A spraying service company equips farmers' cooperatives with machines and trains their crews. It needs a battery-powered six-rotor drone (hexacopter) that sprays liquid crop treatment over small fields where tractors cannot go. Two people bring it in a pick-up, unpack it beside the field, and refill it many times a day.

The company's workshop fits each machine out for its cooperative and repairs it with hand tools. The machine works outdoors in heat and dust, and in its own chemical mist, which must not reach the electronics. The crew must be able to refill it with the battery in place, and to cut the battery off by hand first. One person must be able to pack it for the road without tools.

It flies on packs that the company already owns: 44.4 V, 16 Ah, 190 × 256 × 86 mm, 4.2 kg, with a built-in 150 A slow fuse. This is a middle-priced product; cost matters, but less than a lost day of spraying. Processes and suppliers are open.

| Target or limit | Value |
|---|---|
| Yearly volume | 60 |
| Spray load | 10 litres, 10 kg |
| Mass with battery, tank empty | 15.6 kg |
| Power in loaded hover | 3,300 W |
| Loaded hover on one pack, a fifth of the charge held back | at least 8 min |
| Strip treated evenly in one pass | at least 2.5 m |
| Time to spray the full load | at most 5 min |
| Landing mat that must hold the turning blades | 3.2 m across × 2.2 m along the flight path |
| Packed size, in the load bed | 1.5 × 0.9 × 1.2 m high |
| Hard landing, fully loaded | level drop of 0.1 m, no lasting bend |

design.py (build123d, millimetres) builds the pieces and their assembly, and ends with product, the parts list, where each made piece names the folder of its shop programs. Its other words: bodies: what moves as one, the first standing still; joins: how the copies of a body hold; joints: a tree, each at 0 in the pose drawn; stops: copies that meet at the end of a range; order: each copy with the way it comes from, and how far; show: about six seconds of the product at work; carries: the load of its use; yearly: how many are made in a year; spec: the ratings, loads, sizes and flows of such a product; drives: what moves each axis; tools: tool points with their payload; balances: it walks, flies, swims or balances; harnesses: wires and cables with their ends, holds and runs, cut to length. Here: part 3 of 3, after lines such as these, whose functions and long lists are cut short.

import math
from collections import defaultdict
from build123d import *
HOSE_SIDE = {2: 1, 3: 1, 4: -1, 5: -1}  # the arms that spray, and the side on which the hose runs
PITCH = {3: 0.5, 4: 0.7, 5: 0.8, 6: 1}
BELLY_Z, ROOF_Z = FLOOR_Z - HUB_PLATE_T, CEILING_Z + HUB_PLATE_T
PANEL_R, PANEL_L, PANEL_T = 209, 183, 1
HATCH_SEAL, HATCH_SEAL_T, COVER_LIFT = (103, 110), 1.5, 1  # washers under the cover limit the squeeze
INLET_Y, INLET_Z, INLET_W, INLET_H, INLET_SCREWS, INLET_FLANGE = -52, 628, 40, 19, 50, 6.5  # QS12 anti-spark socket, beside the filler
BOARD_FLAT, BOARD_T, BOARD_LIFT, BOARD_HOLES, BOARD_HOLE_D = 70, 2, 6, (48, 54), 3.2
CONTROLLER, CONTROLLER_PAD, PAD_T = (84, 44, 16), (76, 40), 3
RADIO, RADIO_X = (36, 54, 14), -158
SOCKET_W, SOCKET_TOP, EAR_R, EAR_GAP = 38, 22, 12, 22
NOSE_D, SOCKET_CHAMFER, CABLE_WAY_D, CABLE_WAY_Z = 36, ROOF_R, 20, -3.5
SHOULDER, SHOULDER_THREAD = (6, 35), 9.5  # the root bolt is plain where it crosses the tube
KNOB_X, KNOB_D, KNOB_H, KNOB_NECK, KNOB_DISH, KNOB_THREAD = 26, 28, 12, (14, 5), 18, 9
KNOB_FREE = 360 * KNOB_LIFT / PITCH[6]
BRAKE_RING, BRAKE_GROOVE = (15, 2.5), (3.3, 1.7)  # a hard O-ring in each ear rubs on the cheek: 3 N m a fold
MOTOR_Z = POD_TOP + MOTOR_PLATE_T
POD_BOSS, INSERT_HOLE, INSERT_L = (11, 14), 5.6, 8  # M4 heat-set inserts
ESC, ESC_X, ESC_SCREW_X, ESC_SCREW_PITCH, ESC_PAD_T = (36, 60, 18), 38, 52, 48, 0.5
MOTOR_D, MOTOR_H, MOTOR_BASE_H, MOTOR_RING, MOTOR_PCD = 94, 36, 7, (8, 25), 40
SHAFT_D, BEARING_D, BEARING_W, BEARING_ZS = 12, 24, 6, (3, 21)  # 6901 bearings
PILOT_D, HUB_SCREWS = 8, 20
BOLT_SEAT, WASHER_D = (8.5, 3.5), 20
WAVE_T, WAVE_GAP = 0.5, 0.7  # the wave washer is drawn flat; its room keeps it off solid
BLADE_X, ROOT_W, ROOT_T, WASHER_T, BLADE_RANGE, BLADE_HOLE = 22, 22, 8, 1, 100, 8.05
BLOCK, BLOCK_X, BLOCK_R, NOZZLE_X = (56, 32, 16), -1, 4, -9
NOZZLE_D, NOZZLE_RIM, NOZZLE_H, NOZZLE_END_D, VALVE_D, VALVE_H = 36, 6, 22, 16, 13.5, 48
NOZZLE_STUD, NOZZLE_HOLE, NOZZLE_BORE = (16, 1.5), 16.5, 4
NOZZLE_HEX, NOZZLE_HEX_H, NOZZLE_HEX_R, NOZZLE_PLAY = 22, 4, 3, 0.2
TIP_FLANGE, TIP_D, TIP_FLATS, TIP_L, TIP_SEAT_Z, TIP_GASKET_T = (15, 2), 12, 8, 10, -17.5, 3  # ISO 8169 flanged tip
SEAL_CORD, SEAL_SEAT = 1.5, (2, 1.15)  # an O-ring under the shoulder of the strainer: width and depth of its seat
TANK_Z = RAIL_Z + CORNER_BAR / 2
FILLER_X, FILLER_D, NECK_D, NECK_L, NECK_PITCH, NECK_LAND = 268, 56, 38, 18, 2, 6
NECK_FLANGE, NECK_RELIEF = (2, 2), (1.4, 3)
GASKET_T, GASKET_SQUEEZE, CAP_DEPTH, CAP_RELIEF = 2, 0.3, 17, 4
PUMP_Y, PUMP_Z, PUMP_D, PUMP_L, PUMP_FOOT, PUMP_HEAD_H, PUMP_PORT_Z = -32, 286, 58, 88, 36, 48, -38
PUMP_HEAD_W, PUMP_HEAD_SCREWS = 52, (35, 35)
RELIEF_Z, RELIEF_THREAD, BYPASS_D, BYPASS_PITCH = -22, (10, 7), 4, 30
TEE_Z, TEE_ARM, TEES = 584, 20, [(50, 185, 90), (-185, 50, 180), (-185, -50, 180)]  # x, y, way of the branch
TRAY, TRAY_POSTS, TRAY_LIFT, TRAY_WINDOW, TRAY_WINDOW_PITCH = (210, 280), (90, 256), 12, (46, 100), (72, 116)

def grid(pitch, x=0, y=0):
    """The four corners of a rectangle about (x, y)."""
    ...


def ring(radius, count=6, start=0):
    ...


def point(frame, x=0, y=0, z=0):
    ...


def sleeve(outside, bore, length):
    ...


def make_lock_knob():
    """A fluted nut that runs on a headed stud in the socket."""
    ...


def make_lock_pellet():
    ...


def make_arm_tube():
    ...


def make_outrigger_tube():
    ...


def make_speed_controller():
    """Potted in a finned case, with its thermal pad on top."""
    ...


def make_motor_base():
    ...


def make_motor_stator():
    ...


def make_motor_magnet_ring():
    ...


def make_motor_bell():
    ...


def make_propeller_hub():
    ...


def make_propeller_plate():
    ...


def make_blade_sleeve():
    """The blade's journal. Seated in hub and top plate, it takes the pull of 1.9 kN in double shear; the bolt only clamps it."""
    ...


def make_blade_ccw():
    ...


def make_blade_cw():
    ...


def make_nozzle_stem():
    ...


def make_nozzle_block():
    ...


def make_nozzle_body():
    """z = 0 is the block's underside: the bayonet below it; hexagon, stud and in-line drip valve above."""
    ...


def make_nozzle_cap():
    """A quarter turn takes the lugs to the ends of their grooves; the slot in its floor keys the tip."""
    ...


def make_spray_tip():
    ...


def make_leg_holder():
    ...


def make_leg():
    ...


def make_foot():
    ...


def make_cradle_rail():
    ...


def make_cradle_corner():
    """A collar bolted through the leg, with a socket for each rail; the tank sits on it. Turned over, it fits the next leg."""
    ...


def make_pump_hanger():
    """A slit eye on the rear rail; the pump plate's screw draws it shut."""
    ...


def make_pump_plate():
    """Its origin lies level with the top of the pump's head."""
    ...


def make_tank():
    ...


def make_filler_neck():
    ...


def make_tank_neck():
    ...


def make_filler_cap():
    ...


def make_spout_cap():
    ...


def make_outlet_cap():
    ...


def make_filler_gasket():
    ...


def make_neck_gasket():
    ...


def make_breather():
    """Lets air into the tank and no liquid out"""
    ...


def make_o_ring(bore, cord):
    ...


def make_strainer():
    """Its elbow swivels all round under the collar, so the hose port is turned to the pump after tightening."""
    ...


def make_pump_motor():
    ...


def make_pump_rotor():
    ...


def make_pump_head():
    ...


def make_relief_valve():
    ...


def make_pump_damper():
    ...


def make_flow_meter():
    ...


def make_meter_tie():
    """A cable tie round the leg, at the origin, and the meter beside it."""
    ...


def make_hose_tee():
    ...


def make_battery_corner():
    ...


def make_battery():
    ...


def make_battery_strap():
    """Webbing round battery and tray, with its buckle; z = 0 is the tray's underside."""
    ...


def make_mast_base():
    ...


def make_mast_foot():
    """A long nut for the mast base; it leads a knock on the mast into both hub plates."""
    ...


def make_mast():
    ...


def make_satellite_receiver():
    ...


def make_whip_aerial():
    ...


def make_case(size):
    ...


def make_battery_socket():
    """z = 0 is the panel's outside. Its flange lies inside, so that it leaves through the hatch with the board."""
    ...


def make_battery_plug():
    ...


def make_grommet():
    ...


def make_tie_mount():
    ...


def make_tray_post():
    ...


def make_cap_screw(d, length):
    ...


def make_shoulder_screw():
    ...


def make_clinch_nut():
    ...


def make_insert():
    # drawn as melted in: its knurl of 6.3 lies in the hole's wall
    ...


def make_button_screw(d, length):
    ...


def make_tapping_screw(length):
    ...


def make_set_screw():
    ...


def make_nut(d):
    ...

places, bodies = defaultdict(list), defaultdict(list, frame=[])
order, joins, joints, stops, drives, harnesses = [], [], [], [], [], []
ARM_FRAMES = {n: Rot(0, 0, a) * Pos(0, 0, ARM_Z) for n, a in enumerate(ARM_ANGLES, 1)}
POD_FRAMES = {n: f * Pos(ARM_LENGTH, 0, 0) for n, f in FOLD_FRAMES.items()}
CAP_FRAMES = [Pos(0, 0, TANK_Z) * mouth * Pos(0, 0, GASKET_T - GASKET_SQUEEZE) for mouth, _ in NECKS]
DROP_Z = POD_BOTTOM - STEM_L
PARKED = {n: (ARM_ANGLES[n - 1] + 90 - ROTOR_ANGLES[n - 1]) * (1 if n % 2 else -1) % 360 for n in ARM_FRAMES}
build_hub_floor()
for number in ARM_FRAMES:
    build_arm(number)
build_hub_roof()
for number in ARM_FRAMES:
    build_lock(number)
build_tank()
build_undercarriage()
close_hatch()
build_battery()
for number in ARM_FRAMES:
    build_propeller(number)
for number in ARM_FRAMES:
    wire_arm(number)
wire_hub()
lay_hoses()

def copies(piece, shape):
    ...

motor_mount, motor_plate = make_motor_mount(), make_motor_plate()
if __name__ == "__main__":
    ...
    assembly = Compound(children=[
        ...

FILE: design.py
        *copies("Lock knob", make_lock_knob()),  # Lock knob
        *copies("Arm tube", make_arm_tube()),  # Arm tube
        *copies("Outrigger tube", make_outrigger_tube()),  # Outrigger tube
        *copies("Black motor mount", motor_mount),  # Black motor mount
        *copies("Red motor mount", motor_mount),  # Red motor mount
        *copies("Black motor plate", motor_plate),  # Black motor plate
        *copies("Red motor plate", motor_plate),  # Red motor plate
        *copies("Propeller hub", make_propeller_hub()),  # Propeller hub
        *copies("Propeller plate", make_propeller_plate()),  # Propeller plate
        *copies("Blade sleeve", make_blade_sleeve()),  # Blade sleeve
        *copies("Nozzle stem", make_nozzle_stem()),  # Nozzle stem
        *copies("Nozzle block", make_nozzle_block()),  # Nozzle block
        *copies("Leg holder", make_leg_holder()),  # Leg holder
        *copies("Leg", make_leg()),  # Leg
        *copies("Cradle rail", make_cradle_rail()),  # Cradle rail
        *copies("Cradle corner", make_cradle_corner()),  # Cradle corner
        *copies("Pump hanger", make_pump_hanger()),  # Pump hanger
        *copies("Pump plate", make_pump_plate()),  # Pump plate
        *copies("Tank", make_tank()),  # Tank
        *copies("Filler neck", make_filler_neck()),  # Filler neck
        *copies("Tank neck", make_tank_neck()),  # Tank neck
        *copies("Filler cap", make_filler_cap()),  # Filler cap
        *copies("Spout cap", make_spout_cap()),  # Spout cap
        *copies("Outlet cap", make_outlet_cap()),  # Outlet cap
        *copies("Filler gasket", make_filler_gasket()),  # Filler gasket
        *copies("Neck gasket", make_neck_gasket()),  # Neck gasket
        *copies("Battery corner", make_battery_corner()),  # Battery corner
        *copies("Mast base", make_mast_base()),  # Mast base
        *copies("Mast foot", make_mast_foot()),  # Mast foot
        *copies("Mast", make_mast()),  # Mast
        *copies("Motor base", make_motor_base()),  # Motor base
        *copies("Motor stator", make_motor_stator()),  # Motor stator
        *copies("Motor bearing", sleeve(BEARING_D, SHAFT_D, BEARING_W)),  # Motor bearing
        *copies("Motor bell", make_motor_bell()),  # Motor bell
        *copies("Motor magnet ring", make_motor_magnet_ring()),  # Motor magnet ring
        *copies("Motor snap ring", sleeve(15, SHAFT_D - 1.04, 1)),  # Motor snap ring
        *copies("Speed controller", make_speed_controller()),  # Speed controller
        *copies("Blade CCW", make_blade_ccw()),  # Blade CCW
        *copies("Blade CW", make_blade_cw()),  # Blade CW
        *copies("Pump motor", make_pump_motor()),  # Pump motor
        *copies("Pump rotor", make_pump_rotor()),  # Pump rotor
        *copies("Pump head", make_pump_head()),  # Pump head
        *copies("Relief valve", make_relief_valve()),  # Relief valve
        *copies("Pump damper", make_pump_damper()),  # Pump damper
        *copies("Strainer", make_strainer()),  # Strainer
        *copies("Flow meter", make_flow_meter()),  # Flow meter
        *copies("Meter tie", make_meter_tie()),  # Meter tie
        *copies("Hose tee", make_hose_tee()),  # Hose tee
        *copies("End tee", make_hose_tee()),  # End tee
        *copies("Breather", make_breather()),  # Breather
        *copies("Nozzle body", make_nozzle_body()),  # Nozzle body
        *copies("Nozzle nut", make_nut(16)),  # Nozzle nut
        *copies("Nozzle cap", make_nozzle_cap()),  # Nozzle cap
        *copies("Tip gasket", sleeve(15.5, 7, TIP_GASKET_T)),  # Tip gasket
        *copies("Spray tip", make_spray_tip()),  # Spray tip
        *copies("Foot", make_foot()),  # Foot
        *copies("Battery", make_battery()),  # Battery
        *copies("Battery strap", make_battery_strap()),  # Battery strap
        *copies("Battery socket", make_battery_socket()),  # Battery socket
        *copies("Battery plug", make_battery_plug()),  # Battery plug
        *copies("Flight controller", make_case(CONTROLLER)),  # Flight controller
        *copies("Radio", make_case(RADIO)),  # Radio
        *copies("Satellite receiver", make_satellite_receiver()),  # Satellite receiver
        *copies("Whip aerial", make_whip_aerial()),  # Whip aerial
        *copies("Grommet", make_grommet()),  # Grommet
        *copies("Tie mount", make_tie_mount()),  # Tie mount
        *copies("Board spacer", sleeve(6, 3, BOARD_LIFT)),  # Board spacer
        *copies("Tray post", make_tray_post()),  # Tray post
        *copies("Blade washer", sleeve(WASHER_D, 8.2, WASHER_T)),  # Blade washer
        *copies("Wave washer", sleeve(16, 8.4, WAVE_T)),  # Wave washer
        *copies("Cover washer", sleeve(9, 3.2, COVER_LIFT)),  # Cover washer
        *copies("Lock pellet", make_lock_pellet()),  # Lock pellet
        *copies("Brake ring", make_o_ring(*BRAKE_RING)),  # Brake ring
        *copies("O-ring 12", make_o_ring(12, SEAL_CORD)),  # O-ring 12
        *copies("Insert M4", make_insert()),  # Insert M4
        *copies("Clinch nut M3", make_clinch_nut()),  # Clinch nut M3
        *copies("Set screw M4x4", make_set_screw()),  # Set screw M4x4
        *copies("Thin nut M12", make_nut(12)),  # Thin nut M12
        *copies("Locknut M3", make_nut(3)),  # Locknut M3
        *copies("Locknut M4", make_nut(4)),  # Locknut M4
        *copies("Locknut M5", make_nut(5)),  # Locknut M5
        *copies("Button screw M3x6", make_button_screw(3, 6)),  # Button screw M3x6
        *copies("Button screw M3x8", make_button_screw(3, 8)),  # Button screw M3x8
        *copies("Button screw M3x12", make_button_screw(3, 12)),  # Button screw M3x12
        *copies("Button screw M3x16", make_button_screw(3, 16)),  # Button screw M3x16
        *copies("Button screw M4x8", make_button_screw(4, 8)),  # Button screw M4x8
        *copies("Button screw M4x10", make_button_screw(4, 10)),  # Button screw M4x10
        *copies("Button screw M4x12", make_button_screw(4, 12)),  # Button screw M4x12
        *copies("Button screw M5x14", make_button_screw(5, 14)),  # Button screw M5x14
        *copies("Button screw M4x25", make_button_screw(4, 25)),  # Button screw M4x25
        *copies("Button screw M6x35", make_button_screw(6, 35)),  # Button screw M6x35
        *copies("Cap screw M3x45", make_cap_screw(3, 45)),  # Cap screw M3x45
        *copies("Cap screw M4x30", make_cap_screw(4, 30)),  # Cap screw M4x30
        *copies("Cap screw M4x35", make_cap_screw(4, 35)),  # Cap screw M4x35
        *copies("Cap screw M4x55", make_cap_screw(4, 55)),  # Cap screw M4x55
        *copies("Shoulder screw 6x35", make_shoulder_screw()),  # Shoulder screw 6x35
        *copies("Tapping screw 3.5x13", make_tapping_screw(13)),  # Tapping screw 3.5x13
        *copies("Tapping screw 3.5x25", make_tapping_screw(25)),  # Tapping screw 3.5x25
    ])


def made(folder, material, finish, **more):
    return {"folder": folder, "material": material, "finish": finish, **more}


def bought(name, finish, grams, **more):
    return {"bought": name, "finish": finish, "grams": grams, **more}


def stainless(name):
    return {"bought": name, "material": "stainless steel 304", "finish": "stainless steel"}


def thread(male, d, start, end, pitch=None):
    return {"male": male, "d": d, "pitch": pitch or PITCH[d], "from": list(start), "to": list(end)}


def tapped(d, points, start, end):
    return [thread(False, d, (x, y, start), (x, y, end)) for x, y in points]


def cap_thread(d):
    return [thread(False, d, (0, 0, -CAP_DEPTH), (0, 0, -CAP_RELIEF), NECK_PITCH)]


def neck_thread(d):
    return [thread(True, d, (0, 0, 0), (0, 0, NECK_FLANGE[1] + NECK_RELIEF[1] - NECK_L), NECK_PITCH)]


def each(joint, value):
    return {joint.format(n): value for n in ARM_FRAMES}


ALUMINIUM, LAMINATE = "aluminium 6061-T6", "phenolic laminate"
CARBON, BLACK, RED, YELLOW, FOAM = "#1b1b1e plastic", "#2b2b31 plastic", "#c8434b plastic", "#dcd228 plastic", "dark grey rubber"
ANODISED, RED_ANODISED = "#202024 anodised", "#c8434b anodised"
MOTOR = "brushless outrunner motor 8114, 120 rpm/V, 44.4 V, 20 A continuous, 1600 W peak"
PUMP = "brushless pump motor with driver and eccentric, 44.4 V 110 W, IP67"
TEE_THREAD = tapped(3, [(0, 0)], BELLY_Z - TEE_Z, BELLY_Z - TEE_Z - 6.5)

product = {
    "name": "Agricultural spraying hexacopter",
    "yearly": 60,
    "pieces": {
        "Lower plate": made("lower_plate", ALUMINIUM, ANODISED),
        "Upper plate": made("upper_plate", ALUMINIUM, ANODISED),
        "Side panel": made("side_panel", "aluminium 5052-H32", ANODISED),
        "Rear panel": made("rear_panel", "aluminium 5052-H32", ANODISED),
        "Hatch seal": made("hatch_seal", "foam", FOAM),
        "Hatch cover": made("hatch_cover", LAMINATE, CARBON),
        "Controller deck": made("controller_deck", LAMINATE, CARBON),
        "Battery tray": made("battery_tray", LAMINATE, CARBON),
        "Spacer": made("spacer", ALUMINIUM, RED_ANODISED),
        "Deck post": made("deck_post", ALUMINIUM, RED_ANODISED),
        "Power board": made("power_board", "FR4", "green plastic"),
        "Controller pad": made("controller_pad", "foam", FOAM),
        "Battery pad": made("battery_pad", "foam", FOAM),
        "Tank pad": made("tank_pad", "foam", FOAM),
        "Hinge yoke": made("hinge_yoke", ALUMINIUM, ANODISED),
        "Outrigger block": made("outrigger_block", ALUMINIUM, ANODISED),
        "Arm socket": made("arm_socket", ALUMINIUM, ANODISED, threads=[thread(False, 6, (KNOB_X, 0, SOCKET_TOP), (KNOB_X, 0, CABLE_WAY_Z + CABLE_WAY_D / 2))]),
        "Pivot bush": made("pivot_bush", "phosphor bronze", "bronze"),
        "Cable liner": made("cable_liner", "acetal (POM)", BLACK),
        "Yoke bung": made("yoke_bung", "foam", FOAM),
        "Tube bung": made("tube_bung", "foam", FOAM),
        "Lock knob": made("lock_knob", ALUMINIUM, "#c9cacc anodised"),
        "Arm tube": made("arm_tube", "aluminium 7075-T6", ANODISED),
        "Outrigger tube": made("outrigger_tube", "aluminium 7075-T6", ANODISED),
        "Black motor mount": made("motor_mount", "PA12", BLACK),
        "Red motor mount": made("motor_mount", "PA12", RED),
        "Black motor plate": made("motor_plate", ALUMINIUM, ANODISED),
        "Red motor plate": made("motor_plate", ALUMINIUM, RED_ANODISED),
        "Propeller hub": made("propeller_hub", ALUMINIUM, ANODISED),
        "Propeller plate": made("propeller_plate", ALUMINIUM, ANODISED),
        "Blade sleeve": made("blade_sleeve", "stainless steel 303", "stainless steel"),
        "Nozzle stem": made("nozzle_stem", "PA12", BLACK),
        "Nozzle block": made("nozzle_block", "acetal (POM)", "#d8d4cf plastic"),
        "Leg holder": made("leg_holder", ALUMINIUM, ANODISED),
        "Leg": made("leg", ALUMINIUM, ANODISED),
        "Cradle rail": made("cradle_rail", ALUMINIUM, ANODISED),
        "Cradle corner": made("cradle_corner", "PA12", BLACK),
        "Pump hanger": made("pump_hanger", "PA12", BLACK),
        "Pump plate": made("pump_plate", ALUMINIUM, ANODISED),
        "Tank": made("tank", "HDPE", YELLOW),
        "Filler neck": made("filler_neck", "HDPE", YELLOW, threads=neck_thread(FILLER_D)),
        "Tank neck": made("tank_neck", "HDPE", YELLOW, threads=neck_thread(NECK_D)),
        "Filler cap": made("filler_cap", "HDPE", "#a9a7a3 plastic", threads=cap_thread(FILLER_D)),
        "Spout cap": made("spout_cap", "HDPE", BLACK, threads=cap_thread(NECK_D)),
        "Outlet cap": made("outlet_cap", "HDPE", "#6c6872 plastic", threads=cap_thread(NECK_D)),
        "Filler gasket": made("filler_gasket", "rubber EPDM", "black rubber"),
        "Neck gasket": made("neck_gasket", "rubber EPDM", "black rubber"),
        "Battery corner": made("battery_corner", "PA12", "#55545a plastic"),
        "Mast base": made("mast_base", ALUMINIUM, ANODISED),
        "Mast foot": made("mast_foot", ALUMINIUM, RED_ANODISED),
        "Mast": made("mast", "aluminium 7075-T6", ANODISED),
        "Motor base": bought(MOTOR, "#dededa paint", 70, threads=tapped(4, ring(MOTOR_PCD / 2, 4, 45), 0, MOTOR_BASE_H)),
        "Motor stator": bought(MOTOR, "copper", 170),
        "Motor bearing": bought(MOTOR, "steel", 10),
        "Motor bell": bought(MOTOR, "#dededa paint", 65, threads=tapped(4, ring(HUB_SCREWS / 2, 2, 90), MOTOR_H, MOTOR_H - 8)),
        "Motor magnet ring": bought(MOTOR, "black paint", 85),
        "Motor snap ring": bought(MOTOR, "blackened steel", 0.6),
        "Speed controller": bought("brushless ESC 80 A 12S, opto-isolated throttle input, potted, with leads", "black paint", 75,
                                   threads=tapped(3, [(ESC_SCREW_X, s * ESC_SCREW_PITCH / 2) for s in (1, -1)], 0, -7)),
        "Blade CCW": bought("folding propeller blade 27 x 9 in, anticlockwise", "#45474f plastic", 52, material="carbon fibre"),
        "Blade CW": bought("folding propeller blade 27 x 9 in, clockwise", "#45474f plastic", 52, material="carbon fibre"),
        "Pump motor": bought(PUMP, "black paint", 190, threads=tapped(4, grid(PUMP_HEAD_SCREWS), 0, 9)),
        "Pump rotor": bought(PUMP, "steel", 100),

        "Pump head": bought("diaphragm pump head with check valves and bypass port, 5 L/min, 3.5 bar", "#b9a0a6 plastic", 80,
                            threads=[thread(False, 12, (0, 0, -PUMP_HEAD_H), (0, 0, 6 - PUMP_HEAD_H), 1),
                                     thread(False, RELIEF_THREAD[0], (0, PUMP_HEAD_W / 2, RELIEF_Z), (0, PUMP_HEAD_W / 2 - RELIEF_THREAD[1], RELIEF_Z), 1)]),
        "Relief valve": bought("bypass relief valve for the pump head, 5 L/min at 3.5 bar, M10x1, with its seal", BLACK, 8,
                               threads=[thread(True, RELIEF_THREAD[0], (0, 0, 0), (0, 0, 1 - RELIEF_THREAD[1]), 1)]),
        "Pump damper": bought("pulsation damper for the pump head, M12x1, with its seal", BLACK, 18, threads=[thread(True, 12, (0, 0, 0), (0, 0, 5), 1)]),
        "Strainer": bought("suction strainer 50 mesh with drain plug and swivel elbow, M12x1 to 12 mm hose", BLACK, 25,
                           threads=[thread(True, 12, (0, 0, 0), (0, 0, 10), 1)]),
        "Breather": bought("snap-in duckbill breather for a 6 mm hole, EPDM", "black rubber", 0.5, material="rubber EPDM"),
        "Flow meter": bought("turbine flow meter 0.3 to 6 L/min, 5 V, 8 mm push-in", BLACK, 35),
        "Meter tie": bought("cable tie 4.8 x 200", BLACK, 1, material="PA6", flexible=True),
        "Hose tee": bought("push-in reducing tee 8-6-8 with brass M3 mounting insert", BLACK, 10, threads=TEE_THREAD),
        "End tee": bought("push-in reducing tee 8-6-6 with brass M3 mounting insert", BLACK, 10, threads=TEE_THREAD),
        "Nozzle body": bought("bulkhead nozzle body M16x1.5 with in-line anti-drip valve, 6 mm push-in, quarter-turn bayonet", "#8f8d90 plastic", 18,
                              threads=[thread(True, NOZZLE_STUD[0], (0, 0, NOZZLE_HEX_H), (0, 0, BLOCK[2] + 8), NOZZLE_STUD[1])]),
        "Nozzle nut": bought("nylon bulkhead nut M16x1.5", "#8f8d90 plastic", 1.3, material="PA6",
                             threads=[thread(False, NOZZLE_STUD[0], (0, 0, 0), (0, 0, 5), NOZZLE_STUD[1])]),
        "Nozzle cap": bought("quarter-turn bayonet cap, slotted for a flat-fan tip", BLACK, 10, material="PA6"),
        "Tip gasket": bought("seat gasket for a bayonet cap, 7 x 15.5 x 3, EPDM", "black rubber", 0.5, material="rubber EPDM"),
        "Spray tip": bought("flanged flat-fan spray tip 110-015, 0.57 L/min at 2.76 bar", BLACK, 2),
        "Foot": bought("rubber ferrule for 18 mm tube", "black rubber", 10, material="rubber"),
        "Battery": bought("lithium-polymer battery 12S 44.4 V 16 Ah, with protection board, thermistor and 150 A slow fuse", "#1f7fe0 plastic", 4200),
        "Battery strap": bought("webbing battery strap 25 mm with buckle", "#4a433e plastic", 25, material="fabric"),
        "Battery socket": bought("QS12 anti-spark panel socket 250 A", BLACK, 35,
                                 threads=tapped(3, ring(INLET_SCREWS / 2, 2), -PANEL_T, -PANEL_T - INLET_FLANGE)),
        "Battery plug": bought("QS12 anti-spark plug 250 A", BLACK, 35),
        "Flight controller": bought("flight controller 5 V 2.5 W with two supply inputs, gyroscopes, accelerometers and barometer", "dark grey plastic", 60),
        "Radio": bought("control and telemetry radio 5 V 1.5 W", "dark grey plastic", 30),
        "Satellite receiver": bought("GNSS receiver with compass and status light, 5 V 0.5 W", "#4c4850 plastic", 45),
        "Whip aerial": bought("whip aerial 868 MHz with coaxial lead", BLACK, 25),
        "Grommet": bought("rubber grommet 7 x 10 x 1.5", "black rubber", 1, material="rubber"),
        "Tie mount": bought("self-adhesive cable tie mount 19 x 19", BLACK, 1, material="PA6"),
        "Board spacer": bought("threaded nylon spacer M3, 6 x 6", "white plastic", 0.1, material="PA6", threads=tapped(3, [(0, 0)], 0, BOARD_LIFT)),
        "Tray post": bought("hexagon standoff M4 x 12, male-female, stainless", "stainless steel", 5,
                            threads=[thread(True, 4, (0, 0, 0), (0, 0, -9)), *tapped(4, [(0, 0)], TRAY_LIFT, TRAY_LIFT - 9)]),
        "Blade washer": bought("wide nylon washer 8.2 x 20 x 1", BLACK, 0.3, material="PA6"),
        "Wave washer": stainless("DIN137 M8"),
        "Cover washer": bought("thick washer 3.2 x 9 x 1", "stainless steel", 0.4, material="stainless steel 304"),
        "Lock pellet": bought("nylon thread-locking pellet 2.1 x 3.9", "white plastic", 0.02, material="PA6"),
        "Brake ring": {"bought": "ORING 15x2.5"},  # 90 Shore A, fitted dry
        "O-ring 12": {"bought": "ORING 12x1.5"},
        "Insert M4": bought("knurled brass heat-set insert M4 x 8 for a 5.6 mm hole", "brass", 1.1, material="brass C360",
                            threads=tapped(4, [(0, 0)], 0, -INSERT_L)),
        "Clinch nut M3": stainless("CLINCH M3"),
        "Set screw M4x4": stainless("ISO4026 M4x4"),
        "Thin nut M12": stainless("ISO4035 M12x1"),
        "Locknut M3": stainless("ISO10511 M3"),
        "Locknut M4": stainless("ISO10511 M4"),
        "Locknut M5": stainless("ISO7040 M5"),
        "Button screw M3x6": stainless("ISO7380 M3x6"),
        "Button screw M3x8": stainless("ISO7380 M3x8"),
        "Button screw M3x12": stainless("ISO7380 M3x12"),
        "Button screw M3x16": stainless("ISO7380 M3x16"),
        "Button screw M4x8": stainless("ISO7380 M4x8"),
        "Button screw M4x10": stainless("ISO7380 M4x10"),
        "Button screw M4x12": stainless("ISO7380 M4x12"),
        "Button screw M5x14": stainless("ISO7380 M5x14"),
        "Button screw M4x25": stainless("ISO7380 M4x25"),
        "Button screw M6x35": stainless("ISO7380 M6x35"),
        "Cap screw M3x45": stainless("ISO4762 M3x45"),
        "Cap screw M4x30": stainless("ISO4762 M4x30"),
        "Cap screw M4x35": stainless("ISO4762 M4x35"),
        "Cap screw M4x55": stainless("ISO4762 M4x55"),
        "Shoulder screw 6x35": bought("shoulder screw ISO 7379, 6 x 35, M5", "stainless steel", 11.5, material="stainless steel 304",
                                      threads=[thread(True, 5, (0, 0, -SHOULDER[1]), (0, 0, -SHOULDER[1] - SHOULDER_THREAD))]),
        "Tapping screw 3.5x13": stainless("TAPPING 3.5x13"),
        "Tapping screw 3.5x25": stainless("TAPPING 3.5x25"),
    },
    "bodies": dict(bodies),
    "joins": joins,  # screws in tapped metal go in with medium threadlocker, which is not listed
    "joints": joints,
    "stops": stops,
    "drives": drives,
    "harnesses": harnesses,
    "order": order,
    "balances": True,
    "tools": [{"on": "Tank-1", "at": [0, 0, TANK_Z + 30], "payload_kg": 10}],
    "carries": [{"on": ["Tank-1"], "newtons": 100}],
    "spec": {"grams": 15600, "volts": 44.4, "watts": 3300,
             "loads": [{"on": f"Motor base-{n}", "newtons": 95, "way": [0, 0, 1], "at": point(pod, z=MOTOR_Z)} for n, pod in POD_FRAMES.items()],
             "flows": [{"of": "water", "in": point(CAP_FRAMES[0], z=-10), "out": point(POD_FRAMES[n], NOZZLE_X, 0, DROP_Z - BLOCK[2] - NOZZLE_H)}
                       for n in HOSE_SIDE]},
    "show": [
        {"move": {**{f"rotor {n}": 1800 + turn for n, turn in PARKED.items()}, "pump": 1440}, "seconds": 3, "steady": True},
        {"move": {**each("blade {}a", 90), **each("blade {}b", -90), **each("knob {}", KNOB_FREE)}, "seconds": 1},
        {"move": each("fold {}", 90), "seconds": 1},
        {"move": each("fold {}", 0), "seconds": 1},
        {"move": {**each("blade {}a", 0), **each("blade {}b", 0), **each("knob {}", 0)}, "seconds": 1},
    ],
}
